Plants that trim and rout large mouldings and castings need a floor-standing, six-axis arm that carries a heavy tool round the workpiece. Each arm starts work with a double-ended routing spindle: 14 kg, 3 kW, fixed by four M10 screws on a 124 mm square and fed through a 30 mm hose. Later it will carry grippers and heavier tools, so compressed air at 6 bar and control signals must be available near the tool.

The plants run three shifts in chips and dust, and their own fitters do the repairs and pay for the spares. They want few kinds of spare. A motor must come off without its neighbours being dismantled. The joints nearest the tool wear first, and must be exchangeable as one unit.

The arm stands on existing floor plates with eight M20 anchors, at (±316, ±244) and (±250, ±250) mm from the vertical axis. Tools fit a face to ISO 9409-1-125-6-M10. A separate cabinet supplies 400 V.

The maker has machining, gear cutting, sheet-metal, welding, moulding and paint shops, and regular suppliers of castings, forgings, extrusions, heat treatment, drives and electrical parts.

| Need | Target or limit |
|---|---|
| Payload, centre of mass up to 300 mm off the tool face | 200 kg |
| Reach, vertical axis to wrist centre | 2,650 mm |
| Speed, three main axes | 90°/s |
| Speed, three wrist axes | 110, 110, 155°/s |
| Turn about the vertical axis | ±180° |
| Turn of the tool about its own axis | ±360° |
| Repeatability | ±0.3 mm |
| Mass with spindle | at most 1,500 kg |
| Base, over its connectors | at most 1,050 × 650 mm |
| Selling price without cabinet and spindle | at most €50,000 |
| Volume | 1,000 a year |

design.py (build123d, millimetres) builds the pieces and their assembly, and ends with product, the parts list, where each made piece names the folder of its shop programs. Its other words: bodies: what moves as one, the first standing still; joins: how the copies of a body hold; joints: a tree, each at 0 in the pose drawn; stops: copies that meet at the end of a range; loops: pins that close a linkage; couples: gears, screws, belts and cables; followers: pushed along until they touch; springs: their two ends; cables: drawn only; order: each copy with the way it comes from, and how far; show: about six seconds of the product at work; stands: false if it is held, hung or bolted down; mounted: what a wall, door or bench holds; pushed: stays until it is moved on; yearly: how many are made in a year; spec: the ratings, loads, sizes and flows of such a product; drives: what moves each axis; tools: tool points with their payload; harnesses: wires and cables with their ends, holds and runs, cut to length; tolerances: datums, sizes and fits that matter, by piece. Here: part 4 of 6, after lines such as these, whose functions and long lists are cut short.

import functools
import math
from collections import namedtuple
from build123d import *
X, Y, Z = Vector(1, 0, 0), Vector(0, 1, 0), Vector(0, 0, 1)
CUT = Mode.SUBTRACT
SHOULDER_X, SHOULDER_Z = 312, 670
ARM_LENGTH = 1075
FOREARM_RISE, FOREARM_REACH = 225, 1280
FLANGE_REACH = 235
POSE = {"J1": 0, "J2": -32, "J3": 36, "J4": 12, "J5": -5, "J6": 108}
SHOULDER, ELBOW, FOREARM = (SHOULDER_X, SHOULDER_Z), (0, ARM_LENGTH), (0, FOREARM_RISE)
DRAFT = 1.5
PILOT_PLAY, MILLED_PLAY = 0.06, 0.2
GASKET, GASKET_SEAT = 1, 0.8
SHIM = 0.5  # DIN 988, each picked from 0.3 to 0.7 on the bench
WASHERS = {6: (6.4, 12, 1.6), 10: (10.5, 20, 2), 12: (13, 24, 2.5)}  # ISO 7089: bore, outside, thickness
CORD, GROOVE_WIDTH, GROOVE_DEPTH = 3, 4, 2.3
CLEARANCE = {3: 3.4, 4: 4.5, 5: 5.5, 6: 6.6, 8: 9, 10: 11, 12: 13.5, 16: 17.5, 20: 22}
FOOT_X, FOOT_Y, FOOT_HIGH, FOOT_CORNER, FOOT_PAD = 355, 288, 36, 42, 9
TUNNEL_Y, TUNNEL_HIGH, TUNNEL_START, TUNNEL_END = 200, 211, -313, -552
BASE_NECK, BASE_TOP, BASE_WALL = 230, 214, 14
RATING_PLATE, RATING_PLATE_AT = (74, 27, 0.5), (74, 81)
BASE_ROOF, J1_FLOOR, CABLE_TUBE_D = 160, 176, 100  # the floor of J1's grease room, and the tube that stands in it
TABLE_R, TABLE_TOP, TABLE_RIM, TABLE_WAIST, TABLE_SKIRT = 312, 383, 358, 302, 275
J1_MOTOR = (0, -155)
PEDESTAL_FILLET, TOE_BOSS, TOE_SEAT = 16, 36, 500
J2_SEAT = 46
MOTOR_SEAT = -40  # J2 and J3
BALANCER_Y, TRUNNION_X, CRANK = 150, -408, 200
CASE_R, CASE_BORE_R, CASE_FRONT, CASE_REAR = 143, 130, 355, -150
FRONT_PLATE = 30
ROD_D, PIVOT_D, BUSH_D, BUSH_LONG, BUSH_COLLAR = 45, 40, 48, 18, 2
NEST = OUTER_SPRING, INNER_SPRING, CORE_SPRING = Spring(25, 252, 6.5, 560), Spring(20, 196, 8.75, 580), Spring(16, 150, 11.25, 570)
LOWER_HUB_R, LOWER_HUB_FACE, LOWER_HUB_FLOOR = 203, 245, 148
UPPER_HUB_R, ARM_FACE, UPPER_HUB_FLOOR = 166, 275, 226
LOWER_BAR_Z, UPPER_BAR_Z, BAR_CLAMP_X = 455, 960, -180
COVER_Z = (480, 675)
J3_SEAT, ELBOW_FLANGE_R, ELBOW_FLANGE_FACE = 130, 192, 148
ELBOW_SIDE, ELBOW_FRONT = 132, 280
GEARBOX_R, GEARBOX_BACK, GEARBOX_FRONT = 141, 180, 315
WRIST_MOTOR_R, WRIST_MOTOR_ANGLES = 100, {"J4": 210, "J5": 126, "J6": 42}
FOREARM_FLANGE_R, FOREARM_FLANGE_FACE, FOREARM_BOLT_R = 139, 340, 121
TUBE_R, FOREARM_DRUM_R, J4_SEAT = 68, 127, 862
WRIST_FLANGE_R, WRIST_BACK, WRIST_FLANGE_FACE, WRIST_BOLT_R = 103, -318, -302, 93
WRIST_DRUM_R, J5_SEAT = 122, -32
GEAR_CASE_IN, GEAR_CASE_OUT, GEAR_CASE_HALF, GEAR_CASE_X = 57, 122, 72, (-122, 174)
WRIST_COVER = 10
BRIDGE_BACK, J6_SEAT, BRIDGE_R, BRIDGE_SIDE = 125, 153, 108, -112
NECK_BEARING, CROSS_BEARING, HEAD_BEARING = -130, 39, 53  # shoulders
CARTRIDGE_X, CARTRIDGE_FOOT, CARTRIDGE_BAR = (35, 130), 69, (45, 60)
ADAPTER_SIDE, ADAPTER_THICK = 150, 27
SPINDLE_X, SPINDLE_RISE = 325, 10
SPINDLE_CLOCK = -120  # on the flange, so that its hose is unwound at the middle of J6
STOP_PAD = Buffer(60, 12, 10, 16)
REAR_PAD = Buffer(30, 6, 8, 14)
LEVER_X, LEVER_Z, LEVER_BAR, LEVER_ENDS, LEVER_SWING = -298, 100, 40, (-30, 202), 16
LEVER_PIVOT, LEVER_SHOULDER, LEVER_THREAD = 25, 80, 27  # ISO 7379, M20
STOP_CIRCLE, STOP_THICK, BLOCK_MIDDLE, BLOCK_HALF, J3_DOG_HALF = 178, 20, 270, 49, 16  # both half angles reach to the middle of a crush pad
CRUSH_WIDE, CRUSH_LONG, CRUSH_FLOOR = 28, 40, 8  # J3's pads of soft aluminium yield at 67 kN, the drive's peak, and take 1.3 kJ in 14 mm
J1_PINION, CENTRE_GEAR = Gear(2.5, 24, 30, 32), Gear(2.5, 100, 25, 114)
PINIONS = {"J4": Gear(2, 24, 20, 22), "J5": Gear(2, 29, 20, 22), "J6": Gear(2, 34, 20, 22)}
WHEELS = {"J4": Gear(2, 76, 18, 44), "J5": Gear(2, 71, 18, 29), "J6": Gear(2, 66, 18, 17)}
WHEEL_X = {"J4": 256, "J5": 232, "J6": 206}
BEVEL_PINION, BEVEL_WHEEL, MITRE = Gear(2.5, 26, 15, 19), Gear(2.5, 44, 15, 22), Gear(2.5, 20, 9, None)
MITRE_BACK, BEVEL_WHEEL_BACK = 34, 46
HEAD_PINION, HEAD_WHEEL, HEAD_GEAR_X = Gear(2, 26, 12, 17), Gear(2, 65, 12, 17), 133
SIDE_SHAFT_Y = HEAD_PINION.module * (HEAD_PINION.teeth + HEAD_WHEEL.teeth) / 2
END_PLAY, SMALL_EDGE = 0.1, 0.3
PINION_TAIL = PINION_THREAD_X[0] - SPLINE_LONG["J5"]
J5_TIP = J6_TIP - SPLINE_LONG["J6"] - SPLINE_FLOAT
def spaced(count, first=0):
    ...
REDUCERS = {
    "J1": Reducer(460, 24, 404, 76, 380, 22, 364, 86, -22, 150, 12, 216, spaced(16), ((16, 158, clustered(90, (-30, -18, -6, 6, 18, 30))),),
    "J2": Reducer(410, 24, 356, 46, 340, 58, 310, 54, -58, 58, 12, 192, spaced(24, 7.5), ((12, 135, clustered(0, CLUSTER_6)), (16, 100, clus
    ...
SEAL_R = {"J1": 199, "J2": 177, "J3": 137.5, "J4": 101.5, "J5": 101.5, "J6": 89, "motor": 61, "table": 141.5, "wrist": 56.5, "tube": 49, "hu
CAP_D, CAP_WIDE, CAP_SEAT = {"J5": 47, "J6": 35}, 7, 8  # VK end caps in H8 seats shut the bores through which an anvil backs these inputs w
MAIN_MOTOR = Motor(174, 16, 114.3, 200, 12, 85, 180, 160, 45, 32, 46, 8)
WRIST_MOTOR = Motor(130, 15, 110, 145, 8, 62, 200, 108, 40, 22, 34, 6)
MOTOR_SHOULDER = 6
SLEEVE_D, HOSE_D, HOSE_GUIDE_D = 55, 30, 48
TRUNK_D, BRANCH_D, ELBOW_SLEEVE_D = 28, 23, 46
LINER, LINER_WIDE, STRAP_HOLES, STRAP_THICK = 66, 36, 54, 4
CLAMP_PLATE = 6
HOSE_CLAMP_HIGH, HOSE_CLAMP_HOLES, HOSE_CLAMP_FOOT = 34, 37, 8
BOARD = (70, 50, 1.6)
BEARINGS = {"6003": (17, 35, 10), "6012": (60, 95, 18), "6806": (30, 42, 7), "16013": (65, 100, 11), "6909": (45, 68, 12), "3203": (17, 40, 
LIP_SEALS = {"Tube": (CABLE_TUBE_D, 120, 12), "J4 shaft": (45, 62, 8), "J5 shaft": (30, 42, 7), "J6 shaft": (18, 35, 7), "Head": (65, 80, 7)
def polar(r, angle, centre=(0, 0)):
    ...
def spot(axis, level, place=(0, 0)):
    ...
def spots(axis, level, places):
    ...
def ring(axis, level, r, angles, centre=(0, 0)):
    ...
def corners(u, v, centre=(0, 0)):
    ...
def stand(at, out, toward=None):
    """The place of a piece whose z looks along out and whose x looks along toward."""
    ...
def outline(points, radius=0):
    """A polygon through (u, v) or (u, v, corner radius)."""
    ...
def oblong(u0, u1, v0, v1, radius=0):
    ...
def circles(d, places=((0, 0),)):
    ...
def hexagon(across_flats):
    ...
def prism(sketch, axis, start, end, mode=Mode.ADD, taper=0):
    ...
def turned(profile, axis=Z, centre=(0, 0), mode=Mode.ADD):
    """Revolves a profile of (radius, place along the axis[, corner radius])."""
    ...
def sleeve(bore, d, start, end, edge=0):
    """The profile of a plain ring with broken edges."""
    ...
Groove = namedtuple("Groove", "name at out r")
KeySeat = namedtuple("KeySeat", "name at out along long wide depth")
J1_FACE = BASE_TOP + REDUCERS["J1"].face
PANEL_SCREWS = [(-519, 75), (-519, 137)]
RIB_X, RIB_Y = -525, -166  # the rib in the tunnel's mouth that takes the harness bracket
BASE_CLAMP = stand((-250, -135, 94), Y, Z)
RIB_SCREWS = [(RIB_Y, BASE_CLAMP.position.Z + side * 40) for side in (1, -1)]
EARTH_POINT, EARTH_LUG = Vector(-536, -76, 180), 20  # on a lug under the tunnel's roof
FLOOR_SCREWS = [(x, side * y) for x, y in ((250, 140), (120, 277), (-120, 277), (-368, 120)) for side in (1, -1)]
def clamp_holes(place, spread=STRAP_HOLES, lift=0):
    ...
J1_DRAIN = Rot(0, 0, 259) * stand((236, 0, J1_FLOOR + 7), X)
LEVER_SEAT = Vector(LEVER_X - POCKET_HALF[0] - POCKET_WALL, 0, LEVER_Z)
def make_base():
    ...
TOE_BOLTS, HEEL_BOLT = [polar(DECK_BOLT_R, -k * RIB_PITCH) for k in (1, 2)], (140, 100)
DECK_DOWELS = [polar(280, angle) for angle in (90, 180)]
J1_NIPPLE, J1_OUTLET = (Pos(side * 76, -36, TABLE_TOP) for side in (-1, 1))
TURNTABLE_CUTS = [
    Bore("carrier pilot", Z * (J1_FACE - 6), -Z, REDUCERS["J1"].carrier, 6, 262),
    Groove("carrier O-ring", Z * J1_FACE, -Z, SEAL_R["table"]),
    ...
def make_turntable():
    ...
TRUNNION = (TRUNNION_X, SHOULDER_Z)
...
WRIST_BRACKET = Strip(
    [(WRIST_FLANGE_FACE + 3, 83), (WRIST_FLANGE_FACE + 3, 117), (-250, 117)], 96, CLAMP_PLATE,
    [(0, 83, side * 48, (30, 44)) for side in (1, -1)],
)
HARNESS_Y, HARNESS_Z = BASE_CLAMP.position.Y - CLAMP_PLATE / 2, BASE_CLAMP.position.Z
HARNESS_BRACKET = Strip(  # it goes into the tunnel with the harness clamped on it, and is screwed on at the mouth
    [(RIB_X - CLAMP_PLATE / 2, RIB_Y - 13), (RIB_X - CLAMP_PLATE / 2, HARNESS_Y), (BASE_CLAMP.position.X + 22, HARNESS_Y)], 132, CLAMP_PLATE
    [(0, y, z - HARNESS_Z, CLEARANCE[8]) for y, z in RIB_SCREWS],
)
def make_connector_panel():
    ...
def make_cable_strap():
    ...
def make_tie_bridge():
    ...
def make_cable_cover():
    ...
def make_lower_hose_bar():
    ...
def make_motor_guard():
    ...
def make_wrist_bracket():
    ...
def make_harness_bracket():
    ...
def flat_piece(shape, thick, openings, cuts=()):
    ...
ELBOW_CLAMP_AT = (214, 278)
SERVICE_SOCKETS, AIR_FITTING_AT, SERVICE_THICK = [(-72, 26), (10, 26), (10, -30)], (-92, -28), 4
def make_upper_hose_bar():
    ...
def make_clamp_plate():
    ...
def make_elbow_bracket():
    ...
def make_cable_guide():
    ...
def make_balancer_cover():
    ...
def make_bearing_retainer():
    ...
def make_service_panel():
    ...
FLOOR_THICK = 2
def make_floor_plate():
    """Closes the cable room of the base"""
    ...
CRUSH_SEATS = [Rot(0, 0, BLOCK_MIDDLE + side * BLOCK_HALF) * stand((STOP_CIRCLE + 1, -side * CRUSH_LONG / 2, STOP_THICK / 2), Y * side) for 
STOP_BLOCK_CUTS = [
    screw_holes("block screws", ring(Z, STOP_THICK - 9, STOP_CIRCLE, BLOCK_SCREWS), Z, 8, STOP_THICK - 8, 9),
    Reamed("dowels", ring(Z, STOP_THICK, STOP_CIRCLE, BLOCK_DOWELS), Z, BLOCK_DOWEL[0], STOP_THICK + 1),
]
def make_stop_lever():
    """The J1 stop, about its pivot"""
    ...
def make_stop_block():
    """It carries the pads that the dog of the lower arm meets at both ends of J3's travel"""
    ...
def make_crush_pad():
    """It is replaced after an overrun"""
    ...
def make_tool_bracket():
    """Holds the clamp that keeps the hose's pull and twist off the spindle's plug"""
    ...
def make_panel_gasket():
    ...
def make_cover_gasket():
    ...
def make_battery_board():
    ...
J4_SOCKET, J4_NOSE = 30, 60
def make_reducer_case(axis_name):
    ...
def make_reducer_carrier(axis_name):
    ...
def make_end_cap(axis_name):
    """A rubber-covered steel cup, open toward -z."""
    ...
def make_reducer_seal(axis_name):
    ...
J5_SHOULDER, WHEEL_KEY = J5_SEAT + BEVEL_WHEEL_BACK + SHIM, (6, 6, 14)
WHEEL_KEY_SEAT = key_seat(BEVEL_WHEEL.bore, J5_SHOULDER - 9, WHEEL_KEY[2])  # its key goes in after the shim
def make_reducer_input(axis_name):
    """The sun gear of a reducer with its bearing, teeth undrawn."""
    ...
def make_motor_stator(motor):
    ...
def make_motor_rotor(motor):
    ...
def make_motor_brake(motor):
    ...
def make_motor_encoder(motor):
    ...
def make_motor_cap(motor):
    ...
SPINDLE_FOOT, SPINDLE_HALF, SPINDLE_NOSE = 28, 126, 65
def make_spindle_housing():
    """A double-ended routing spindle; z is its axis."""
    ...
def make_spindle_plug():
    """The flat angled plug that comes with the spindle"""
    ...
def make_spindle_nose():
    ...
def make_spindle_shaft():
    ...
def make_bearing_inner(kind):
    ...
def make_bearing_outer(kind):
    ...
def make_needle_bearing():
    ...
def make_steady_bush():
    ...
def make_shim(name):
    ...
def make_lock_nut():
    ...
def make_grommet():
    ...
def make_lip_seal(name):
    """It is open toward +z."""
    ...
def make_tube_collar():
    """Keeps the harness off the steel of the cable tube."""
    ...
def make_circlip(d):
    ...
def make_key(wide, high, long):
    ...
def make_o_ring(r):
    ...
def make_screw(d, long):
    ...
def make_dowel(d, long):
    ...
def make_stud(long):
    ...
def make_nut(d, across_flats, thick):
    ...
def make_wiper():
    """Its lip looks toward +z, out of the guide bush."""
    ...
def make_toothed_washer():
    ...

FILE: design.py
def make_earth_stud():
    return turned_piece([(0, 0), (3, 0), *nose(6, 16, -1, 0.6)[::-1], (0, 16)])


@functools.cache
def make_washer(d):
    bore, outside, thick = WASHERS[d]
    return turned_piece(sleeve(bore, outside, 0, thick))


END_WASHER = 2.5


@functools.cache
def make_end_washer(motor):
    return turned_piece(sleeve(CLEARANCE[motor.screw], PINION_HUB[motor.shaft][1] - 1, 0, END_WASHER))


@functools.cache
def make_mitre_washer():
    return turned_piece(sleeve(6.4, 18, 0, END_WASHER))


@functools.cache
def make_plug(d, long):
    with BuildPart() as plug:
        turned(sleeve(0, d, -long, 0, 0.6))
        prism(hexagon(d / 2), Z, 0, -long / 2, CUT)
    return plug.part


def make_lever_screw():
    with BuildPart() as screw:
        r, top = (LEVER_PIVOT - PILOT_PLAY) / 2, LEVER_SHOULDER + 16
        turned([(0, -LEVER_THREAD), *nose(20, -LEVER_THREAD, 1), (10, 0), (r, 0), (r, LEVER_SHOULDER), (18, LEVER_SHOULDER), *nose(36, top, -1, 1)[::-1], (0, top)])
        prism(hexagon(12), Z, top, top - 10, CUT)
    return screw.part


@functools.cache
def make_grease_nipple():
    with BuildPart() as nipple:
        turned([(0, -7), (5, -7), (5, 5), (2.5, 7), (2.5, 10), (3.3, 11), (3.3, 13), (2, 15), (0, 15)])
        prism(hexagon(13), Z, 0, 5)
    return nipple.part


def make_buffer(pad):
    return turned_piece([(0, -pad.long), (pad.stud / 2, -pad.long), (pad.stud / 2, 0), (pad.d / 2, 0), (pad.d / 2, pad.high, pad.high / 3), (0, pad.high)])


def make_rating_plate():
    long, high, thick = RATING_PLATE
    return flat_piece(outline(corners(long / 2, high / 2), 2), thick, [])


@functools.cache
def make_cable_liner(bore):
    with BuildPart() as liner:
        prism(outline([(-LINER / 2, 0), (LINER / 2, 0), (LINER / 2, LINER, 6), (-LINER / 2, LINER, 6)]), Y, -LINER_WIDE / 2, LINER_WIDE / 2)
        for side in (1, -1):
            prism(outline([(-LINER / 2 - 2, 0), (LINER / 2 + 2, 0), (LINER / 2 + 2, LINER + 2, 7), (-LINER / 2 - 2, LINER + 2, 7)]), Y, side * LINER_WIDE / 2, side * (LINER_WIDE / 2 + 3))
        prism(circles(bore, [(0, LINER / 2)]), Y, -LINER_WIDE, LINER_WIDE, CUT)
    return liner.part


def latch_lever():
    prism(outline([(26, 24), (31, 24), (31, HOSE_CLAMP_HIGH + 28), (23, HOSE_CLAMP_HIGH + 28), (26, HOSE_CLAMP_HIGH + 8)], 2), Y, -6, 6)


@functools.cache
def make_hose_clamp():
    with BuildPart() as clamp:
        prism(outline(corners(HOSE_CLAMP_HOLES + 9, 15), 5), Z, 0, HOSE_CLAMP_FOOT)
        prism(outline([(-27, 4), (27, 4), (27, HOSE_CLAMP_HIGH + 26, 22), (-27, HOSE_CLAMP_HIGH + 26, 22)]), Y, -14, 14)
        prism(oblong(-30, 30, HOSE_CLAMP_HIGH - 6, HOSE_CLAMP_HIGH + 6, 2), Y, -10, 10)  # hinge and catch
        latch_lever()
        prism(circles(HOSE_D, [(0, HOSE_CLAMP_HIGH)]), Y, -15, 15, CUT)
        prism(circles(CLEARANCE[6], [(side * HOSE_CLAMP_HOLES, 0) for side in (1, -1)]), Z, 0, HOSE_CLAMP_FOOT, CUT)
    return clamp.part


@functools.cache
def make_hose_guide():
    """A ring with rounded mouths, through which the hose slides as the wrist winds it up."""
    r = HOSE_GUIDE_D / 2
    with BuildPart() as guide:
        prism(outline(corners(HOSE_CLAMP_HOLES + 9, 9), 5), Z, 0, HOSE_CLAMP_FOOT)
        prism(oblong(-24, 24, 4, 20), Y, -5, 5)
        prism(circles(HOSE_GUIDE_D + 8, [(0, HOSE_CLAMP_HIGH)]), Y, -5, 5, CUT)
        turned([(r, -7, 5), (r + 6.5, -7, 1), (r + 6.5, 7, 1), (r, 7, 5)], Y, (0, HOSE_CLAMP_HIGH))
        latch_lever()
        prism(circles(CLEARANCE[6], [(side * HOSE_CLAMP_HOLES, 0) for side in (1, -1)]), Z, 0, HOSE_CLAMP_FOOT, CUT)
    return guide.part


SOCKET_BEHIND = 8


@functools.cache
def make_socket(size):
    """A rectangular heavy-duty bulkhead socket with its locking levers and cap."""
    half, (long, wide) = size.screws[0], size.window
    with BuildPart() as socket:
        prism(outline(corners(half + 5, 21.5), 5), Z, 0, SOCKET_FLANGE)
        prism(outline(corners(half - 7, 17), 6), Z, SOCKET_FLANGE, 28)
        prism(outline(corners(half - 17, 13), 6), Z, 28, 34)
        prism(outline(corners(long / 2 - 0.5, wide / 2 - 0.5), 3), Z, -SOCKET_BEHIND, 0)
        for side in (1, -1):
            prism(outline([(side * (half - 23), 12), (side * (half - 5), 18), (side * (half - 5), 26), (side * (half - 23), 22)], 3), Y, -21, 21)
            prism(outline(corners(5, 4, (side * (half - 3), 22)), 2), Y, -10, 10)
        prism(circles(CLEARANCE[4], corners(*size.screws)), Z, 0, SOCKET_FLANGE, CUT)
    return socket.part


AIR_BEHIND, AIR_FRONT = 20, 28


@functools.cache
def make_air_fitting():
    with BuildPart() as fitting:
        turned([(0, -AIR_BEHIND), (8, -AIR_BEHIND), (8, 8), (10, 8), (10, AIR_FRONT - 2), (7, AIR_FRONT), (0, AIR_FRONT)])
        prism(hexagon(22), Z, 0, 8)
        prism(circles(6), Z, -AIR_BEHIND, AIR_FRONT, CUT)
    return fitting.part


CELLS, CELL_D, CELL_LONG, BATTERY_DEEP = corners(18, 18), 34, 61.5, 58


def make_battery_case():
    with BuildPart() as case:
        prism(outline(corners(BATTERY_CASE / 2, BATTERY_CASE / 2), 6), Z, -BATTERY_DEEP, 0)
        prism(outline(corners(BATTERY_HOLES + 7, BATTERY_CASE / 2 + 4), 6), Z, 0, 10)
        prism(circles(CELL_D + 0.6, CELLS), Z, 10 - CELL_LONG, 10, CUT)
        prism(circles(4, [(0, 0), (BATTERY_HOLES, 0), (-BATTERY_HOLES, 0)]), Z, 0, 10, CUT)
    return case.part


def make_battery_lid():
    return flat_piece(outline(corners(BATTERY_CASE / 2 + 2, BATTERY_CASE / 2 + 2), 6), 4, [circles(CLEARANCE[4])])


@functools.cache
def make_cell():
    return turned_piece([(0, 0), (CELL_D / 2, 0), (CELL_D / 2, CELL_LONG - 1.5), (4.5, CELL_LONG - 1.5), (4.5, CELL_LONG), (0, CELL_LONG)])  # IEC LR20


@functools.cache
def make_board_post():
    with BuildPart() as post:
        prism(hexagon(5.5), Z, 0, BOARD_POST)
        prism(circles(3), Z, 0, BOARD_POST, CUT)
    return post.part


# ---------------------------------------------------------------- places

ON_BASE = Rot(0, 0, -90)
ON_TURRET = ON_BASE * Rot(0, 0, POSE["J1"])
ON_ARM = ON_TURRET * Pos(SHOULDER_X, 0, SHOULDER_Z) * Rot(0, POSE["J2"], 0)
ON_ELBOW = ON_ARM * Pos(0, 0, ARM_LENGTH) * Rot(0, POSE["J3"], 0)
ON_FOREARM = ON_ELBOW * Pos(0, 0, FOREARM_RISE)
ON_WRIST = ON_FOREARM * Pos(FOREARM_REACH, 0, 0) * Rot(POSE["J4"], 0, 0)
ON_HEAD = ON_WRIST * Rot(0, POSE["J5"], 0)
ON_TOOL = ON_HEAD * Rot(POSE["J6"], 0, 0)
ON_SPINDLE = ON_TOOL * Rot(SPINDLE_CLOCK, 0, 0)
ON_CASE = ON_TURRET * Pos(TRUNNION_X, BALANCER_Y, SHOULDER_Z) * Rot(0, -math.degrees(math.atan2(EYE_AT.Y, EYE_AT.X)), 0)


def meshed(place, gear, mate_place, mate, contact):
    """The mate's place, turned about its axis until its teeth lie between the gear's at the contact."""
    here, there = ((p.inverse() * contact).position for p in (place, mate_place))
    teeth_passed = math.degrees(math.atan2(here.Y, here.X)) * gear.teeth / 360
    return mate_place * Rot(0, 0, math.degrees(math.atan2(there.Y, there.X)) + (teeth_passed - 0.5) * 360 / mate.teeth)


def along(place, z):
    return place * Pos(0, 0, z)


def flipped(place, z=0):
    return place * Pos(0, 0, z) * Rot(180, 0, 0)


CASES = {
    "J1": ON_BASE * Pos(0, 0, BASE_TOP),
    "J2": ON_TURRET * stand(spot(Y, J2_SEAT, SHOULDER), Y),
    "J3": ON_ELBOW * stand(Y * J3_SEAT, Y),
    "J4": ON_FOREARM * stand(X * J4_SEAT, X),
    "J5": ON_WRIST * stand(Y * J5_SEAT, -Y),
    "J6": ON_HEAD * stand(X * J6_SEAT, X),
}
CARRIERS = {
    "J1": ON_TURRET * Pos(0, 0, BASE_TOP),
    "J2": ON_ARM * stand(Y * J2_SEAT, Y),
    "J3": ON_ARM * stand(spot(Y, J3_SEAT, ELBOW), Y, -X),
    "J4": ON_WRIST * stand(X * (J4_SEAT - FOREARM_REACH), X),
    "J5": ON_HEAD * stand(Y * J5_SEAT, -Y),
    "J6": ON_TOOL * stand(X * J6_SEAT, X),
}
CAP_PLACES = {name: along(CARRIERS[name], REDUCERS[name].face - CAP_SEAT) for name in CAP_D}
STATORS = {
    "J1": ON_TURRET * stand(spot(Z, TABLE_TOP, J1_MOTOR), Z, -X),
    "J2": ON_TURRET * stand(spot(Y, MOTOR_SEAT, SHOULDER), -Y, -X),
    "J3": ON_ELBOW * stand(Y * MOTOR_SEAT, -Y, Z),
    **{name: ON_ELBOW * stand(spot(X, GEARBOX_BACK, centre), -X, Z if name == "J6" else -Y) for name, centre in WRIST_MOTORS.items()},
}
MAIN_AXES, WRIST_AXES = ("J1", "J2", "J3"), ("J4", "J5", "J6")

SHAFT_LINE = ON_FOREARM * stand((0, 0, 0), X)
WHEEL_PLACES = {name: along(SHAFT_LINE, x) for name, x in WHEEL_X.items()}
CENTRE_GEAR_PLACE = flipped(ON_TURRET, CENTRE_GEAR_Z + CENTRE_GEAR.wide)
PINION_PLACES = {
    "J1": meshed(CENTRE_GEAR_PLACE, CENTRE_GEAR, flipped(STATORS["J1"], -MOTOR_SHOULDER), J1_PINION, ON_TURRET * Pos(0, J1_MOTOR[1] / 2, 0)),
    **{n: meshed(WHEEL_PLACES[n], WHEELS[n], flipped(STATORS[n], -MOTOR_SHOULDER), PINIONS[n], SHAFT_LINE * Pos(*polar(WRIST_MOTOR_R / 2, a))) for n, a in WRIST_MOTOR_ANGLES.items()},
}
ROTORS = {**STATORS, **{name: flipped(place, -MOTOR_SHOULDER) for name, place in PINION_PLACES.items()}}
WASHER_PLACES = {"J1": along(PINION_PLACES["J1"], J1_PINION_LONG - PINION_HUB[32][2]), **{n: along(PINION_PLACES[n], PINION_LONG[n] - PINION_HUB[22][2]) for n in WRIST_AXES}}
WRIST_APEX = along(SHAFT_LINE, FOREARM_REACH)
BEVEL_WHEEL_PLACE = meshed(WRIST_APEX, BEVEL_PINION, ON_WRIST * stand((0, 0, 0), Y), BEVEL_WHEEL, ON_WRIST * Pos(-1, -1, 0))
CROSS_LINE = flipped(meshed(WRIST_APEX, MITRE, ON_WRIST * stand((0, 0, 0), -Y), MITRE, ON_WRIST * Pos(-1, 1, 0)))
SIDE_LINE = flipped(meshed(along(CROSS_LINE, SIDE_SHAFT_Y), MITRE, ON_HEAD * stand(Y * SIDE_SHAFT_Y, -X), MITRE, ON_HEAD * Pos(1, SIDE_SHAFT_Y - 1, 0)))
HEAD_WHEEL_PLACE = meshed(SIDE_LINE, HEAD_PINION, ON_HEAD * stand(X * HEAD_GEAR_X, X), HEAD_WHEEL, ON_HEAD * Pos(0, SIDE_SHAFT_Y / 2, 0))
INPUTS = {
    "J1": CARRIERS["J1"],
    "J2": flipped(ROTORS["J2"], MOTOR_SEAT - J2_SEAT),
    "J3": flipped(ROTORS["J3"], MOTOR_SEAT - J3_SEAT),
    "J4": along(SHAFT_LINE, J4_SEAT),
    "J5": flipped(BEVEL_WHEEL_PLACE, J5_SEAT),
    "J6": along(HEAD_WHEEL_PLACE, J6_SEAT - HEAD_GEAR_X),
}
BEARING_PLACES = {
    "6012": [along(SHAFT_LINE, J4_BEARING_X)],
    "6909": [WHEEL_PLACES["J4"]],
    "6806": [WHEEL_PLACES["J5"], along(WRIST_APEX, J4_FACE + ADAPTER_BEARING)],
    "6003": [along(SIDE_LINE, x) for x in CARTRIDGE_BEARINGS],
    "7206": [flipped(WRIST_APEX, NECK_BEARING)],
    "3203": [along(CROSS_LINE, CROSS_BEARING)],
    "16013": [along(CROSS_LINE, HEAD_BEARING)],
}


def key_places(line, cuts):
    return [line * stand(cut.at - cut.out * cut.depth, cut.out, cut.along) for cut in cuts if isinstance(cut, KeySeat)]


def seal_place(face):
    return along(face, CORD / 2 - GROOVE_DEPTH)


SMALL_KEYS = key_places(SHAFT_LINE, DRIVE_SHAFT_CUTS["J5"] + DRIVE_SHAFT_CUTS["J6"]) + key_places(SIDE_LINE, SIDE_SHAFT_CUTS)
MITRE_PLACES = [WRIST_APEX, flipped(CROSS_LINE), along(CROSS_LINE, SIDE_SHAFT_Y), flipped(SIDE_LINE)]
MITRE_BODIES = ("stub shaft", "cross shaft", "cross shaft", "side shaft")
MITRE_SHIMS = [*[flipped(place, -back) for place, back in zip(MITRE_PLACES, (MITRE_BACK, CROSS_BEARING - SHIM, MITRE_BACK, MITRE_BACK))], flipped(WRIST_APEX, PINION_TAIL - TAIL_COLLAR - END_PLAY)]
NECK_SHIMS = [along(WRIST_APEX, x) for x in (NECK_BEARING, WRIST_BACK - TUBE_SEAT)]
TUBE_PLACE, LEVER_PLACE = along(ON_BASE, J1_FLOOR), ON_BASE * Pos(LEVER_X, 0, LEVER_Z) * Rot(LEVER_SWING, 0, 0)
BLOCK_PLACE = ON_ELBOW * stand(Y * ELBOW_FLANGE_FACE, Y, -X)
CRUSH_PLACES = [BLOCK_PLACE * seat for seat in CRUSH_SEATS]

HUB_FACES = [ON_ARM * stand(cut.at, cut.out) for cut in LOWER_ARM_CUTS if isinstance(cut, Groove)]
RATING_PLATE_PLACE = ON_BASE * Pos(0, FOOT_Y, FOOT_PAD) * Rot(DRAFT, 0, 0) * stand(spot(Y, 0, RATING_PLATE_AT) - Z * FOOT_PAD, Y)
ROD_LINE = ON_CASE * stand(X * SEAT_X, X)
EYE_PLACE = ON_CASE * stand(X * EYE_AT.length, Y)
PLATE_PLACE, REAR_COVER_PLACE = ON_CASE * stand(X * CASE_FRONT, X), ON_CASE * stand(X * CASE_REAR, -X)
GUIDE_PLACE = along(PLATE_PLACE, FRONT_PLATE - 2)
ROD_NUT_PLACE = flipped(ROD_LINE, SEAT_NUT)
BUSH_PLACES = [*[ON_CASE * stand(Y * (side * CASE_BOSS), Y * side) for side in (1, -1)], along(EYE_PLACE, BUSH_LONG), flipped(EYE_PLACE, -BUSH_LONG)]
TRUNNION_PLACES = [ON_TURRET * stand(spot(Y, y, TRUNNION), Y * side) for side, y in CHEEK_FACES.items()]
ROD_PIN_PLACE = ON_ARM * stand(spot(Y, LOWER_HUB_FACE, ROD_PIN), Y)
WRIST_ADAPTER_PLACE = ON_WRIST * stand(X * J4_FACE, X)
WRIST_COVER_PLACE, SIDE_ARM_PLACE = ON_HEAD * stand(Y * GEAR_CASE_OUT, Y), ON_HEAD * stand(Y * J5_FACE, -Y)
TOOL_FLANGE_PLACE, TOOL_PLACE = ON_TOOL * stand(X * J6_FACE, X), ON_SPINDLE * stand(X * FLANGE_REACH, X)
SPINDLE_PLACE = ON_SPINDLE * Pos(SPINDLE_X, 0, SPINDLE_RISE)
UPRIGHT = Rot(90, 0, 0)  # stands a strip's section up on a clamp's place
CLAMP_PLACES = [ON_BASE * BASE_CLAMP, ON_TURRET * DECK_CLAMP, *[along(ON_ARM * place, CLAMP_PLATE) for place in ARM_CLAMPS], ON_ELBOW * stand(spot(X, BRACKET_X, ELBOW_CLAMP_AT), -X, Z), ON_TURRET * TURRET_CLAMP]
TIE_PLACE, TOOL_BRACKET_PLACE = ON_ELBOW * ELBOW_TIE, TOOL_PLACE * TOOL_BRACKET_SEAT
HOSE_CLAMP_PLACES = [
    ON_TURRET * CHEEK_CLAMP,
    ON_ARM * stand((BAR_CLAMP_X, ARM_FACE + CLAMP_PLATE, LOWER_BAR_Z), Y),
    ON_ARM * stand((BAR_CLAMP_X, ARM_FACE + CLAMP_PLATE, UPPER_BAR_Z), Y),
    ON_ELBOW * ELBOW_HOSE_CLAMP,
    ON_FOREARM * FOREARM_HOSE_CLAMP,
    ON_WRIST * WRIST_HOSE_CLAMP,
    TOOL_BRACKET_PLACE * TOOL_CLAMP,
]
HOSE_GRIPS, HOSE_GUIDES = HOSE_CLAMP_PLACES[:4] + HOSE_CLAMP_PLACES[6:], HOSE_CLAMP_PLACES[4:6]


def on_panel(at, out=-X, toward=Y):
    return ON_BASE * stand((PANEL_X + out.X, at[0], PANEL_Z + at[1]), out, toward)


SOCKET_PLACES = [*[on_panel(at, toward=Z) for at, _ in PANEL_SOCKETS], *[ON_ELBOW * stand(spot(X, ELBOW_FRONT + SERVICE_THICK, at), X) for at in SERVICE_SOCKETS]]
AIR_PLACES = [ON_ELBOW * stand(spot(X, ELBOW_FRONT + SERVICE_THICK, AIR_FITTING_AT), X), on_panel(AIR_INLET)]
AIR_NUT_PLACES = [flipped(place, -thick) for place, thick in zip(AIR_PLACES, (SERVICE_THICK, CONNECTOR_PANEL.thick))]
BATTERY_PLACE, POSTS_PLACE = on_panel(BATTERY_AT, toward=Z), on_panel(BOARD_AT, X)
EARTH_SEATS = [ON_BASE * stand(EARTH_POINT, -X), on_panel(EARTH_STUD_AT, X)]
EARTH_SCREW_PLACE, EARTH_NUT_PLACE = (along(seat, RING_TERMINAL + TOOTHED_WASHER) for seat in EARTH_SEATS)
PLUGS = {  # every grease room has an inlet and an outlet
    "hub": ("arm", [ON_ARM * stand(at, Y) for at in spots(Y, LOWER_HUB_FACE, HUB_PLUGS)]),
    "J1": ("turret", [ON_TURRET * J1_OUTLET]),
    "J1 drain": ("base", [ON_BASE * J1_DRAIN]),
    "drum": ("turret", [ON_TURRET * place for place in DRUM_PLUGS]),
    "J3": ("arm", [along(ON_ARM * J3_OUTLET, -1)]),
    "gearbox": ("elbow", [ON_ELBOW * place for place in ELBOW_OUTLETS]),
    "J4": ("elbow", [ON_FOREARM * place for place in J4_PORTS]),
    "J5": ("wrist", [ON_WRIST * place for place in J5_PORTS]),
    "J6": ("head", [WRIST_COVER_PLACE * Pos(*at, WRIST_COVER) for at in WRIST_PLUGS]),
    "trunnions": ("turret", [along(place, PIN_FLANGE) for place in TRUNNION_PLACES]),
    "rod pin": ("arm", [along(ROD_PIN_PLACE, PIN_FLANGE)]),
}
PLUG_PLACES = [place for _, places in PLUGS.values() for place in places]
GROMMET_PLACE = ON_ELBOW * stand(spot(Y, -ELBOW_SIDE, SERVICE_ENTRY), -Y)
DRIVER_PLUG_PLACE = ON_WRIST * stand(X * (WRIST_DRUM_R - 1), X)
NIPPLE_PLACES = [ON_TURRET * J1_NIPPLE, ON_TURRET * J2_INLET, *[ON_ELBOW * place for place in ELBOW_NIPPLES], GUIDE_PLACE * GUIDE_PORT]

# Socket cap screws, set by set: class 12.9, torqued, with thread-locking compound.
# In the light-alloy castings, which the foundry delivers as T6, M8 is drawn up to 22 kN, M10 to 40 and M12 to 60; washers of 300 HV keep the heads under 200 MPa there.
Screws = namedtuple("Screws", "d long body places washers", defaults=((),))


def on_washers(d, long, body, seats):
    return Screws(d, long, body, [along(at, WASHERS[d][2]) for at in seats], seats)


def heads(place, points, out=Z):
    return [place * stand(at, out) for at in points]


def in_holes(place, cuts, name, size=None):
    return [at for cut in cuts if cut.name == name and (not size or cut.d == CLEARANCE[size]) for at in heads(place, cut.points, cut.out)]


def case_bolts(axis_name, long, body):
    unit = REDUCERS[axis_name]
    return Screws(unit.bolt, long, body, heads(CASES[axis_name], ring(Z, unit.thick, unit.circle, unit.angles)))


def motor_bolts(axis_name, motor, long, body):
    return Screws(motor.bolt, long, body, heads(STATORS[axis_name], ring(Z, motor.flange, motor.circle / 2, spaced(4, 45))))


def pair(place, spread, lift, out=Z):
    return heads(place, clamp_holes(Pos(), spread, lift), out)


SCREWS = {
    "J1 case": case_bolts("J1", 45, "base"),
    "J2 case": case_bolts("J2", 45, "turret"),
    "J3 case": case_bolts("J3", 50, "elbow"),
    "J4 case": case_bolts("J4", 35, "elbow"),
    "J5 case": case_bolts("J5", 35, "wrist"),
    "J6 case": case_bolts("J6", 30, "head"),
    "J1 carrier": Screws(16, 80, "turret", in_holes(ON_TURRET, TURNTABLE_CUTS, "carrier bolts")),
    **{f"{name} carrier M{d}": Screws(d, 70, "arm", in_holes(ON_ARM, LOWER_ARM_CUTS, f"{name} carrier bolts", d)) for name in ("J2", "J3") for d in (12, 16)},
    "J4 carrier": Screws(10, 35, "wrist", in_holes(WRIST_ADAPTER_PLACE, WRIST_ADAPTER_CUTS, "carrier bolts")),
    "J5 carrier": on_washers(10, 40, "head", in_holes(SIDE_ARM_PLACE, SIDE_ARM_CUTS, "carrier bolts")),
    "J6 carrier": Screws(8, 25, "tool", in_holes(TOOL_FLANGE_PLACE, TOOL_FLANGE_CUTS, "carrier bolts")),
    **{f"{name} motor": motor_bolts(name, MAIN_MOTOR, long, body) for name, long, body in zip(MAIN_AXES, (30, 30, 35), ("turret", "turret", "elbow"))},
    **{f"{name} motor": motor_bolts(name, WRIST_MOTOR, 30, "elbow") for name in WRIST_AXES},
    **{f"{name} pinion": Screws(d, long, f"{name} rotor", [along(WASHER_PLACES[name], END_WASHER)]) for name, d, long in (("J1", 8, 20), ("J4", 6, 70), ("J5", 6, 45), ("J6", 6, 20))},
    **{f"mitre {k + 1}": Screws(6, 12, body, [along(MITRE_PLACES[k], MITRE_TOE + END_WASHER)]) for k, body in enumerate(MITRE_BODIES)},
    "centre gear": Screws(6, 35, "J1 input", in_holes(CENTRE_GEAR_PLACE, CENTRE_GEAR_CUTS, "hub screws")),
    "cable tube": Screws(5, 16, "base", in_holes(TUBE_PLACE, CABLE_TUBE_CUTS, "flange screws")),
    "turret": Screws(16, 45, "turret", in_holes(ON_TURRET, TURRET_CUTS, "deck bolts")),
    "toe": Screws(16, 140, "turret", heads(ON_TURRET, spots(Z, TOE_SEAT, TOE_BOLTS))),
    "forearm": on_washers(12, 50, "elbow", heads(ON_FOREARM, ring(X, FOREARM_FLANGE_FACE, FOREARM_BOLT_R, spaced(12, 15)), X)),
    "retainer": Screws(5, 12, "elbow", heads(ON_FOREARM, ring(X, J4_BEARING_X - 3, RETAINER_BOLT_R, spaced(4)), -X)),
    "wrist": Screws(8, 30, "wrist", heads(ON_WRIST, ring(X, WRIST_FLANGE_FACE, WRIST_BOLT_R, spaced(20, 9)[1:-1]), X)),
    "wrist bracket": Screws(8, 35, "wrist", heads(ON_WRIST, ring(X, WRIST_FLANGE_FACE + WRIST_BRACKET.thick, WRIST_BOLT_R, (9, -9)), X)),
    "cartridge": on_washers(6, 55, "head", in_holes(ON_HEAD, CARTRIDGE_CUTS, "screws")),
    "bearing stop": Screws(5, 8, "head", heads(ON_HEAD, [BEARING_STOP], Y)),
    "wrist cover": Screws(6, 16, "head", in_holes(WRIST_COVER_PLACE, WRIST_COVER_CUTS, "cover screws")),
    "side arm": on_washers(12, 40, "head", in_holes(SIDE_ARM_PLACE, SIDE_ARM_CUTS, "bridge screws")),
    "adapter": Screws(10, 30, "tool", in_holes(TOOL_PLACE, SPINDLE_ADAPTER_CUTS, "flange screws")),
    "spindle": Screws(10, 45, "tool", heads(TOOL_PLACE, spots(Z, ADAPTER_THICK + SPINDLE_FOOT, SPINDLE_SCREWS))),
    "balancer plate": Screws(12, 55, "balancer", in_holes(PLATE_PLACE, BALANCER_PLATE_CUTS, "case bolts")),
    "guide bush": Screws(6, 25, "balancer", in_holes(GUIDE_PLACE, GUIDE_BUSH_CUTS, "collar screws")),
    "balancer cover": Screws(6, 16, "balancer", heads(REAR_COVER_PLACE, ring(Z, BAR_THICK, REAR_BOLT_R, spaced(4, 45)))),
    **{f"trunnion {k + 1}": Screws(6, 16, "turret", in_holes(place, PIN_CUTS, "flange screws")) for k, place in enumerate(TRUNNION_PLACES)},
    "rod pin": Screws(6, 16, "arm", in_holes(ROD_PIN_PLACE, PIN_CUTS, "flange screws")),
    **{f"strap {k + 1}": Screws(6, long, body, pair(CLAMP_PLACES[k], STRAP_HOLES, STRAP_THICK)) for k, (long, body) in enumerate(((10, "base"), (12, "turret"), (10, "arm"), (10, "arm"), (10, "elbow"), (12, "turret")))},
    "tie": Screws(6, 10, "elbow", pair(TIE_PLACE, TIE_HOLES, TIE_BRIDGE.thick)),
    **{f"hose clamp {k + 1}": on_washers(6, long, body, pair(HOSE_CLAMP_PLACES[k], HOSE_CLAMP_HOLES, HOSE_CLAMP_FOOT)) for k, (long, body) in enumerate(((20, "turret"), (16, "arm"), (16, "arm"), (20, "elbow"), (20, "elbow"), (16, "wrist"), (16, "tool")))},
    "tool bracket": Screws(6, 20, "tool", heads(TOOL_BRACKET_PLACE, spots(Z, TOOL_BRACKET, TOOL_BRACKET_SCREWS))),
    "clamp plates": Screws(8, 20, "arm", [at for place in ARM_CLAMPS for at in heads(ON_ARM * place, spots(Z, CLAMP_PLATE, PLATE_SCREWS))]),
    "cable cover": Screws(6, 10, "arm", heads(ON_ARM, spots(Y, ARM_FACE + CABLE_COVER.thick, COVER_SCREWS), Y)),
    "hose bars": Screws(8, 20, "arm", heads(ON_ARM, spots(Y, ARM_FACE + CLAMP_PLATE, BAR_SCREWS["lower"] + BAR_SCREWS["upper"]), Y)),
    "cable guide": Screws(8, 16, "turret", heads(ON_TURRET, spots(Y, CHEEK_FACES[1] + BAR_THICK, GUIDE_SCREWS), Y)),
    "elbow bracket": Screws(8, 20, "elbow", heads(ON_ELBOW, spots(X, BRACKET_X + CLAMP_PLATE, BRACKET_SCREWS), X)),
    "motor guard": Screws(6, 12, "elbow", heads(ON_ELBOW, spots(Z, GUARD_Z + MOTOR_GUARD.thick, GUARD_SCREWS))),
    "service panel": Screws(6, 16, "elbow", heads(ON_ELBOW, spots(X, ELBOW_FRONT + SERVICE_THICK, SERVICE_SCREWS), X)),
    "service sockets": Screws(4, 8, "elbow", [at for place in SOCKET_PLACES[BASE_SOCKETS:] for at in heads(place, spots(Z, SOCKET_FLANGE, corners(*SMALL_SOCKET.screws)))]),
    "panel sockets": Screws(4, 10, "base", [at for place, (_, size) in zip(SOCKET_PLACES, PANEL_SOCKETS) for at in heads(place, spots(Z, SOCKET_FLANGE, corners(*size.screws)))]),
    "earth": Screws(6, 12, "base", [EARTH_SCREW_PLACE]),
    "harness bracket": Screws(8, 20, "base", heads(ON_BASE, spots(X, RIB_X - HARNESS_BRACKET.thick, RIB_SCREWS), -X)),
    "floor plate": Screws(6, 10, "base", heads(ON_BASE, spots(Z, FOOT_PAD - FLOOR_THICK, FLOOR_SCREWS), -Z)),
    "stop block": Screws(8, 30, "elbow", in_holes(BLOCK_PLACE, STOP_BLOCK_CUTS, "block screws")),
    **{f"crush pad {k}": Screws(6, 16, "elbow", [along(place, CRUSH_FLOOR)]) for k, place in enumerate(CRUSH_PLACES, 1)},
    "battery case": Screws(4, 10, "base", pair(BATTERY_PLACE, BATTERY_HOLES, -CONNECTOR_PANEL.thick, -Z)),
    "battery lid": Screws(4, 12, "base", [along(BATTERY_PLACE, 14)]),
    "board posts": Screws(3, 6, "base", heads(POSTS_PLACE, spots(Z, -CONNECTOR_PANEL.thick, BOARD_HOLES), -Z)),
    "board": Screws(3, 6, "base", heads(POSTS_PLACE, spots(Z, BOARD_POST + BOARD[2], BOARD_HOLES))),
    **{f"panel {name}": Screws(8, 16, "base", heads(ON_BASE, spots(Y, side * (TUNNEL_Y + CONNECTOR_PANEL.thick), PANEL_SCREWS), Y * side)) for name, side in (("left", 1), ("right", -1))},
}
SOCKET_NUT_PLACES = [flipped(at, -SOCKET_FLANGE - CONNECTOR_PANEL.thick) for at in SCREWS["panel sockets"].places]


def screws_of_size(d, long):
    return [place * make_screw(d, long) for screws in SCREWS.values() if screws[:2] == (d, long) for place in screws.places]


def washers_of_size(d):
    return [place * make_washer(d) for screws in SCREWS.values() if screws.d == d for place in screws.washers]


if __name__ == "__main__":
    assembly = Compound(children=[
        ON_BASE * make_base(),  # Base-1
        ON_TURRET * make_turntable(),  # Turntable-1
        ON_TURRET * make_turret(),  # Turret-1
        ON_ARM * make_lower_arm(),  # Lower arm-1
        ON_ELBOW * make_elbow_housing(),  # Elbow housing-1
        ON_FOREARM * make_forearm(),  # Forearm-1
        WRIST_ADAPTER_PLACE * make_wrist_adapter(),  # Wrist adapter-1
        ON_WRIST * make_wrist_body(),  # Wrist body-1
        ON_HEAD * make_wrist_head(),  # Wrist head-1
        WRIST_COVER_PLACE * make_wrist_cover(),  # Wrist cover-1
        SIDE_ARM_PLACE * make_side_arm(),  # Side arm-1
        TOOL_FLANGE_PLACE * make_tool_flange(),  # Tool flange-1
        TOOL_PLACE * make_spindle_adapter(),  # Spindle adapter-1
        SPINDLE_PLACE * make_spindle_housing(),  # Spindle housing-1
        SPINDLE_PLACE * make_spindle_nose(),  # Spindle nose-1
        SPINDLE_PLACE * make_spindle_plug(),  # Spindle plug-1
        SPINDLE_PLACE * make_spindle_shaft(),  # Spindle shaft-1
        ON_CASE * make_balancer_case(),  # Balancer case-1
        PLATE_PLACE * make_balancer_plate(),  # Balancer plate-1
        REAR_COVER_PLACE * make_balancer_cover(),  # Balancer cover-1
        GUIDE_PLACE * make_guide_bush(),  # Guide bush-1
        along(ROD_LINE, SEAT_ROD) * make_balancer_rod(),  # Balancer rod-1
        ROD_LINE * make_spring_seat(),  # Spring seat-1
        EYE_PLACE * make_rod_eye(),  # Rod eye-1
        ROD_PIN_PLACE * make_rod_pin(),  # Rod pin-1
        ROD_LINE * make_spring(OUTER_SPRING),  # Outer spring-1
        along(ROD_LINE, SEAT_STEP) * make_spring(INNER_SPRING),  # Inner spring-1
        along(ROD_LINE, 2 * SEAT_STEP) * make_spring(CORE_SPRING),  # Core spring-1
        along(ROD_LINE, SEAT_ROD + 38) * make_stud(95),  # Seat stud-1
        along(ROD_LINE, SEAT_ROD + ROD_LONG + 30) * make_stud(65),  # Eye stud-1
        ROD_NUT_PLACE * make_nut(20, 30, 18),  # Rod nut-1
        along(ROD_NUT_PLACE, 18) * make_nut(20, 30, 10),  # Rod lock nut-1
        along(GUIDE_PLACE, GUIDE_COLLAR - WIPER[1]) * make_wiper(),  # Rod wiper-1
        *[place * make_pivot_bush() for place in BUSH_PLACES],  # Pivot bush
        *[place * make_trunnion_pin() for place in TRUNNION_PLACES],  # Trunnion pin
        CASES["J1"] * make_reducer_case("J1"),  # J1 reducer case-1
        CASES["J1"] * make_reducer_seal("J1"),  # J1 reducer seal-1
        CARRIERS["J1"] * make_reducer_carrier("J1"),  # J1 reducer carrier-1
        INPUTS["J1"] * make_reducer_input("J1"),  # J1 reducer input-1
        CASES["J2"] * make_reducer_case("J2"),  # J2 reducer case-1
        CASES["J2"] * make_reducer_seal("J2"),  # J2 reducer seal-1
        CARRIERS["J2"] * make_reducer_carrier("J2"),  # J2 reducer carrier-1
        INPUTS["J2"] * make_reducer_input("J2"),  # J2 reducer input-1
        CASES["J3"] * make_reducer_case("J3"),  # J3 reducer case-1
        CASES["J3"] * make_reducer_seal("J3"),  # J3 reducer seal-1
        CARRIERS["J3"] * make_reducer_carrier("J3"),  # J3 reducer carrier-1
        INPUTS["J3"] * make_reducer_input("J3"),  # J3 reducer input-1
        CASES["J4"] * make_reducer_case("J4"),  # J4 reducer case-1
        CASES["J4"] * make_reducer_seal("J4"),  # J4 reducer seal-1
        CARRIERS["J4"] * make_reducer_carrier("J4"),  # J4 reducer carrier-1
        INPUTS["J4"] * make_reducer_input("J4"),  # J4 reducer input-1
        CASES["J5"] * make_reducer_case("J5"),  # J5 reducer case-1
        CASES["J5"] * make_reducer_seal("J5"),  # J5 reducer seal-1
        CARRIERS["J5"] * make_reducer_carrier("J5"),  # J5 reducer carrier-1
        INPUTS["J5"] * make_reducer_input("J5"),  # J5 reducer input-1
        CAP_PLACES["J5"] * make_end_cap("J5"),  # J5 end cap-1
        CASES["J6"] * make_reducer_case("J6"),  # J6 reducer case-1
        CASES["J6"] * make_reducer_seal("J6"),  # J6 reducer seal-1
        CARRIERS["J6"] * make_reducer_carrier("J6"),  # J6 reducer carrier-1
        INPUTS["J6"] * make_reducer_input("J6"),  # J6 reducer input-1
        CAP_PLACES["J6"] * make_end_cap("J6"),  # J6 end cap-1
        *[STATORS[name] * make_motor_stator(MAIN_MOTOR) for name in MAIN_AXES],  # Main motor stator
        *[ROTORS[name] * make_motor_rotor(MAIN_MOTOR) for name in MAIN_AXES],  # Main motor rotor
        *[STATORS[name] * make_motor_brake(MAIN_MOTOR) for name in MAIN_AXES],  # Main motor brake
        *[STATORS[name] * make_motor_encoder(MAIN_MOTOR) for name in MAIN_AXES],  # Main motor encoder
        *[STATORS[name] * make_motor_cap(MAIN_MOTOR) for name in MAIN_AXES],  # Main motor cap
        *[STATORS[name] * make_motor_stator(WRIST_MOTOR) for name in WRIST_AXES],  # Wrist motor stator
        *[ROTORS[name] * make_motor_rotor(WRIST_MOTOR) for name in WRIST_AXES],  # Wrist motor rotor
        *[STATORS[name] * make_motor_brake(WRIST_MOTOR) for name in WRIST_AXES],  # Wrist motor brake
        *[STATORS[name] * make_motor_encoder(WRIST_MOTOR) for name in WRIST_AXES],  # Wrist motor encoder
        *[STATORS[name] * make_motor_cap(WRIST_MOTOR) for name in WRIST_AXES],  # Wrist motor cap
        CENTRE_GEAR_PLACE * make_centre_gear(),  # Centre gear-1

        PINION_PLACES["J1"] * make_j1_pinion(),  # J1 pinion-1
        PINION_PLACES["J4"] * make_wrist_pinion("J4"),  # J4 pinion-1
        WHEEL_PLACES["J4"] * make_wrist_wheel("J4"),  # J4 wheel-1
        SHAFT_LINE * make_drive_shaft("J4"),  # J4 shaft-1
        PINION_PLACES["J5"] * make_wrist_pinion("J5"),  # J5 pinion-1
        WHEEL_PLACES["J5"] * make_wrist_wheel("J5"),  # J5 wheel-1
        SHAFT_LINE * make_drive_shaft("J5"),  # J5 shaft-1
        PINION_PLACES["J6"] * make_wrist_pinion("J6"),  # J6 pinion-1
        WHEEL_PLACES["J6"] * make_wrist_wheel("J6"),  # J6 wheel-1
        SHAFT_LINE * make_drive_shaft("J6"),  # J6 shaft-1
        WRIST_APEX * make_bevel_pinion(),  # Bevel pinion-1
        flipped(WRIST_APEX, NECK_BEARING_END) * make_lock_nut(),  # Lock nut-1
        flipped(WRIST_APEX, PINION_TAIL) * make_tail_bush(),  # Tail bush-1
        WRIST_APEX * make_stub_shaft(),  # Stub shaft-1
        WRIST_APEX * make_coupling("J5"),  # J5 coupling-1
        WRIST_APEX * make_coupling("J6"),  # J6 coupling-1
        flipped(WRIST_APEX, -MITRE_BACK - SHIM) * make_thrust_ring(),  # Thrust ring-1
        BEVEL_WHEEL_PLACE * make_bevel_wheel(),  # Bevel wheel-1
        CROSS_LINE * make_cross_shaft(),  # Cross shaft-1
        CROSS_LINE * make_cross_spacer(),  # Cross spacer-1
        SIDE_LINE * make_side_shaft(),  # Side shaft-1
        along(SIDE_LINE, HEAD_GEAR_X) * make_head_pinion(),  # Head pinion-1
        HEAD_WHEEL_PLACE * make_head_wheel(),  # Head wheel-1
        ON_HEAD * make_bearing_cartridge(),  # Bearing cartridge-1
        flipped(SHAFT_LINE, J4_BEARING_X) * make_bearing_retainer(),  # Bearing retainer-1
        along(WRIST_APEX, NEEDLE_SEAT) * make_needle_bearing(),  # Needle bearing-1
        flipped(WRIST_APEX, NECK_BEARING_END) * make_distance_tube(),  # Distance tube-1
        ON_HEAD * stand(Y * (HEAD_BEARING + BEARINGS["16013"][2]), Y) * make_bearing_ring(),  # Bearing ring-1
        along(WRIST_COVER_PLACE, GASKET_SEAT - GASKET) * make_cover_gasket(),  # Cover gasket-1
        flipped(WRIST_APEX, J5_TIP - 1) * make_steady_bush(),  # Steady bush-1
        GROMMET_PLACE * make_grommet(),  # Grommet-1
        TUBE_PLACE * make_cable_tube(),  # Cable tube-1
        *[place * make_tube_collar() for place in (flipped(TUBE_PLACE, TUBE_FOOT), along(TUBE_PLACE, TUBE_TOP))],  # Tube collar
        flipped(ON_TURRET, TABLE_TOP) * make_lip_seal("Tube"),  # Tube seal-1
        *[along(ON_FOREARM * stand(X * x, out), -LIP_SEALS["J4 shaft"][2]) * make_lip_seal("J4 shaft") for x, out in FOREARM_SEALS],  # J4 shaft seal
        *[place * make_lip_seal("J5 shaft") for place in (along(INPUTS["J4"], J4_NOSE - J5_SEAL_WIDE), flipped(WRIST_ADAPTER_PLACE, J5_SEAL_WIDE))],  # J5 shaft seal
        along(WHEEL_PLACES["J5"], J6_SEAL_Z) * make_lip_seal("J6 shaft"),  # J6 shaft seal-1
        ON_HEAD * stand(Y * (HEAD_BEARING - LIP_SEALS["Head"][2] - 0.5), Y) * make_lip_seal("Head"),  # Head seal-1
        ON_TURRET * STOP_FACE * make_buffer(STOP_PAD),  # Stop pad-1
        ON_TURRET * REAR_STOP_FACE * make_buffer(REAR_PAD),  # Rear stop pad-1
        *[place * make_crush_pad() for place in CRUSH_PLACES],  # Crush pad
        *[BLOCK_PLACE * Pos(at) * make_dowel(BLOCK_DOWEL[0] + DOWEL_FIT, BLOCK_DOWEL[1]) for at in ring(Z, -BLOCK_DOWEL[2], STOP_CIRCLE, BLOCK_DOWELS)],  # Block dowel
        LEVER_PLACE * make_stop_lever(),  # Stop lever-1
        ON_BASE * stand(LEVER_SEAT + X * LEVER_SHOULDER, -X) * make_lever_screw(),  # Lever screw-1
        BLOCK_PLACE * make_stop_block(),  # Stop block-1
        along(ON_BASE, FOOT_PAD - FLOOR_THICK) * make_floor_plate(),  # Floor plate-1
        along(ON_BASE, HARNESS_Z) * make_harness_bracket(),  # Harness bracket-1
        RATING_PLATE_PLACE * make_rating_plate(),  # Rating plate-1
        along(ON_BASE, PANEL_Z) * make_connector_panel(),  # Connector panel-1
        on_panel((0, 0), X) * make_panel_gasket(),  # Panel gasket-1
        along(EARTH_SEATS[1], -CONNECTOR_PANEL.thick) * make_earth_stud(),  # Earth stud-1
        EARTH_NUT_PLACE * make_nut(6, 10, 5.2),  # Earth nut-1
        *[along(seat, RING_TERMINAL) * make_toothed_washer() for seat in EARTH_SEATS],  # Toothed washer
        TOOL_BRACKET_PLACE * make_tool_bracket(),  # Tool bracket-1
        ON_ARM * Pos(0, ARM_FACE, sum(COVER_Z) / 2) * make_cable_cover(),  # Cable cover-1
        ON_ARM * Pos(0, ARM_FACE, LOWER_BAR_Z) * make_lower_hose_bar(),  # Lower hose bar-1
        ON_ARM * stand((0, ARM_FACE, UPPER_BAR_Z), Y) * make_upper_hose_bar(),  # Upper hose bar-1
        ON_ELBOW * stand((GUARD_X, 0, GUARD_Z), X) * make_motor_guard(),  # Motor guard-1
        ON_WRIST * make_wrist_bracket(),  # Wrist bracket-1
        ON_ELBOW * stand(X * BRACKET_X, X) * make_elbow_bracket(),  # Elbow bracket-1
        ON_TURRET * stand(Y * (CHEEK_FACES[1] + BAR_THICK), -Y) * make_cable_guide(),  # Cable guide-1
        ON_ELBOW * stand(X * ELBOW_FRONT, X) * make_service_panel(),  # Service panel-1
        along(POSTS_PLACE, BOARD_POST) * make_battery_board(),  # Battery board-1
        BATTERY_PLACE * make_battery_case(),  # Battery case-1
        along(BATTERY_PLACE, 10) * make_battery_lid(),  # Battery lid-1
        *[place * make_air_fitting() for place in AIR_PLACES],  # Air fitting
        *[place * make_nut(16, 24, 8) for place in AIR_NUT_PLACES],  # Fitting nut
        *[place * make_mitre_gear() for place in MITRE_PLACES],  # Mitre gear
        *[along(place, MITRE_TOE) * make_mitre_washer() for place in MITRE_PLACES],  # Mitre washer
        *[place * make_shim("Mitre") for place in MITRE_SHIMS],  # Mitre shim
        *[place * make_shim("Neck") for place in NECK_SHIMS],  # Neck shim
        flipped(BEVEL_WHEEL_PLACE, -BEVEL_WHEEL_BACK) * make_shim("Wheel"),  # Wheel shim-1
        *[place * make_bearing_inner("6012") for place in BEARING_PLACES["6012"]],  # Bearing 6012 inner
        *[place * make_bearing_outer("6012") for place in BEARING_PLACES["6012"]],  # Bearing 6012 outer
        *[place * make_bearing_inner("6909") for place in BEARING_PLACES["6909"]],  # Bearing 6909 inner
        *[place * make_bearing_outer("6909") for place in BEARING_PLACES["6909"]],  # Bearing 6909 outer
        *[place * make_bearing_inner("6806") for place in BEARING_PLACES["6806"]],  # Bearing 6806 inner
        *[place * make_bearing_outer("6806") for place in BEARING_PLACES["6806"]],  # Bearing 6806 outer
        *[place * make_bearing_inner("6003") for place in BEARING_PLACES["6003"]],  # Bearing 6003 inner
        *[place * make_bearing_outer("6003") for place in BEARING_PLACES["6003"]],  # Bearing 6003 outer
        *[place * make_bearing_inner("7206") for place in BEARING_PLACES["7206"]],  # Bearing 7206 inner
        *[place * make_bearing_outer("7206") for place in BEARING_PLACES["7206"]],  # Bearing 7206 outer
        *[place * make_bearing_inner("3203") for place in BEARING_PLACES["3203"]],  # Bearing 3203 inner
        *[place * make_bearing_outer("3203") for place in BEARING_PLACES["3203"]],  # Bearing 3203 outer
        *[place * make_bearing_inner("16013") for place in BEARING_PLACES["16013"]],  # Bearing 16013 inner
        *[place * make_bearing_outer("16013") for place in BEARING_PLACES["16013"]],  # Bearing 16013 outer
        along(SHAFT_LINE, J4_BEARING_X + BEARINGS["6012"][2]) * make_circlip(60),  # Circlip 60-1
        *[place * make_key(*SMALL_KEY) for place in SMALL_KEYS],  # Small key
        *[place * make_key(*LARGE_KEY) for place in key_places(SHAFT_LINE, DRIVE_SHAFT_CUTS["J4"])],  # Large key
        *[place * make_key(*WHEEL_KEY) for place in key_places(INPUTS["J5"], [WHEEL_KEY_SEAT])],  # Wheel key
        WASHER_PLACES["J1"] * make_end_washer(MAIN_MOTOR),  # Large end washer-1
        *[WASHER_PLACES[name] * make_end_washer(WRIST_MOTOR) for name in WRIST_AXES],  # Small end washer
        seal_place(CASES["J1"]) * make_o_ring(SEAL_R["J1"]),  # J1 O-ring-1
        seal_place(CASES["J2"]) * make_o_ring(SEAL_R["J2"]),  # J2 O-ring-1
        seal_place(CASES["J3"]) * make_o_ring(SEAL_R["J3"]),  # J3 O-ring-1
        seal_place(CASES["J6"]) * make_o_ring(SEAL_R["J6"]),  # J6 O-ring-1
        *[seal_place(place) * make_o_ring(SEAL_R["J4"]) for place in (CASES["J4"], CASES["J5"], along(SHAFT_LINE, GEARBOX_FRONT))],  # Forearm O-ring
        *[seal_place(place) * make_o_ring(SEAL_R["motor"]) for place in STATORS.values()],  # Motor O-ring
        along(TUBE_PLACE, TUBE_GROOVE_Z) * make_o_ring(SEAL_R["tube"]),  # Tube O-ring-1
        seal_place(flipped(ON_TURRET, J1_FACE)) * make_o_ring(SEAL_R["table"]),  # Table O-ring-1
        *[seal_place(face) * make_o_ring(SEAL_R["hub"]) for face in HUB_FACES],  # Hub O-ring
        *[seal_place(place) * make_o_ring(SEAL_R["wrist"]) for place in (along(WRIST_ADAPTER_PLACE, ADAPTER_RING), flipped(WRIST_ADAPTER_PLACE))],  # Wrist O-ring
        *[ON_TURRET * Pos(*at, TABLE_TOP - 16) * make_dowel(12, 30) for at in DECK_DOWELS],  # Deck dowel
        *[ON_HEAD * stand(at, -Y) * make_dowel(BRIDGE_DOWEL, 20) for at in spots(Y, BRIDGE_SIDE + BRIDGE_DOWEL, BRIDGE_DOWELS)],  # Bridge dowel
        *[ON_HEAD * stand(at, Y) * make_dowel(6, 16) for at in spots(Y, CARTRIDGE_FOOT - 7, CARTRIDGE_DOWELS)],  # Cartridge dowel
        TOOL_PLACE * Pos(*ADAPTER_DOWEL, -12) * make_dowel(10, 20),  # Tool dowel-1
        *[place * make_plug(10, 10) for place in PLUG_PLACES],  # Grease plug
        DRIVER_PLUG_PLACE * make_plug(24, 20),  # Access plug-1
        *[place * make_grease_nipple() for place in NIPPLE_PLACES],  # Grease nipple
        *[ON_ARM * place * make_clamp_plate() for place in ARM_CLAMPS],  # Clamp plate
        *[CLAMP_PLACES[k] * make_cable_liner(TRUNK_D) for k in (0, 5)],  # Trunk liner
        CLAMP_PLACES[4] * make_cable_liner(ELBOW_SLEEVE_D),  # Elbow liner-1
        *[place * make_cable_liner(SLEEVE_D) for place in CLAMP_PLACES[1:4]],  # Cable liner
        *[place * UPRIGHT * make_cable_strap() for place in CLAMP_PLACES],  # Cable strap
        TIE_PLACE * UPRIGHT * make_tie_bridge(),  # Tie bridge-1
        *[place * make_hose_clamp() for place in HOSE_GRIPS],  # Hose clamp
        *[place * make_hose_guide() for place in HOSE_GUIDES],  # Hose guide
        SOCKET_PLACES[0] * make_socket(LARGE_SOCKET),  # Main power socket-1
        SOCKET_PLACES[1] * make_socket(LARGE_SOCKET),  # Wrist power socket-1
        SOCKET_PLACES[2] * make_socket(LARGE_SOCKET),  # Large socket-1
        *[place * make_socket(SMALL_SOCKET) for place in SOCKET_PLACES[3:]],  # Small socket
        *[place * make_nut(4, 7, 3.2) for place in SOCKET_NUT_PLACES],  # Socket nut
        *washers_of_size(6),  # Washer
        *washers_of_size(10),  # Washer M10
        *washers_of_size(12),  # Washer M12
        *[BATTERY_PLACE * Pos(*at, 10 - CELL_LONG) * make_cell() for at in CELLS],  # Cell
        *[POSTS_PLACE * Pos(*at) * make_board_post() for at in BOARD_HOLES],  # Board post
        *screws_of_size(3, 6),  # Screw M3x6
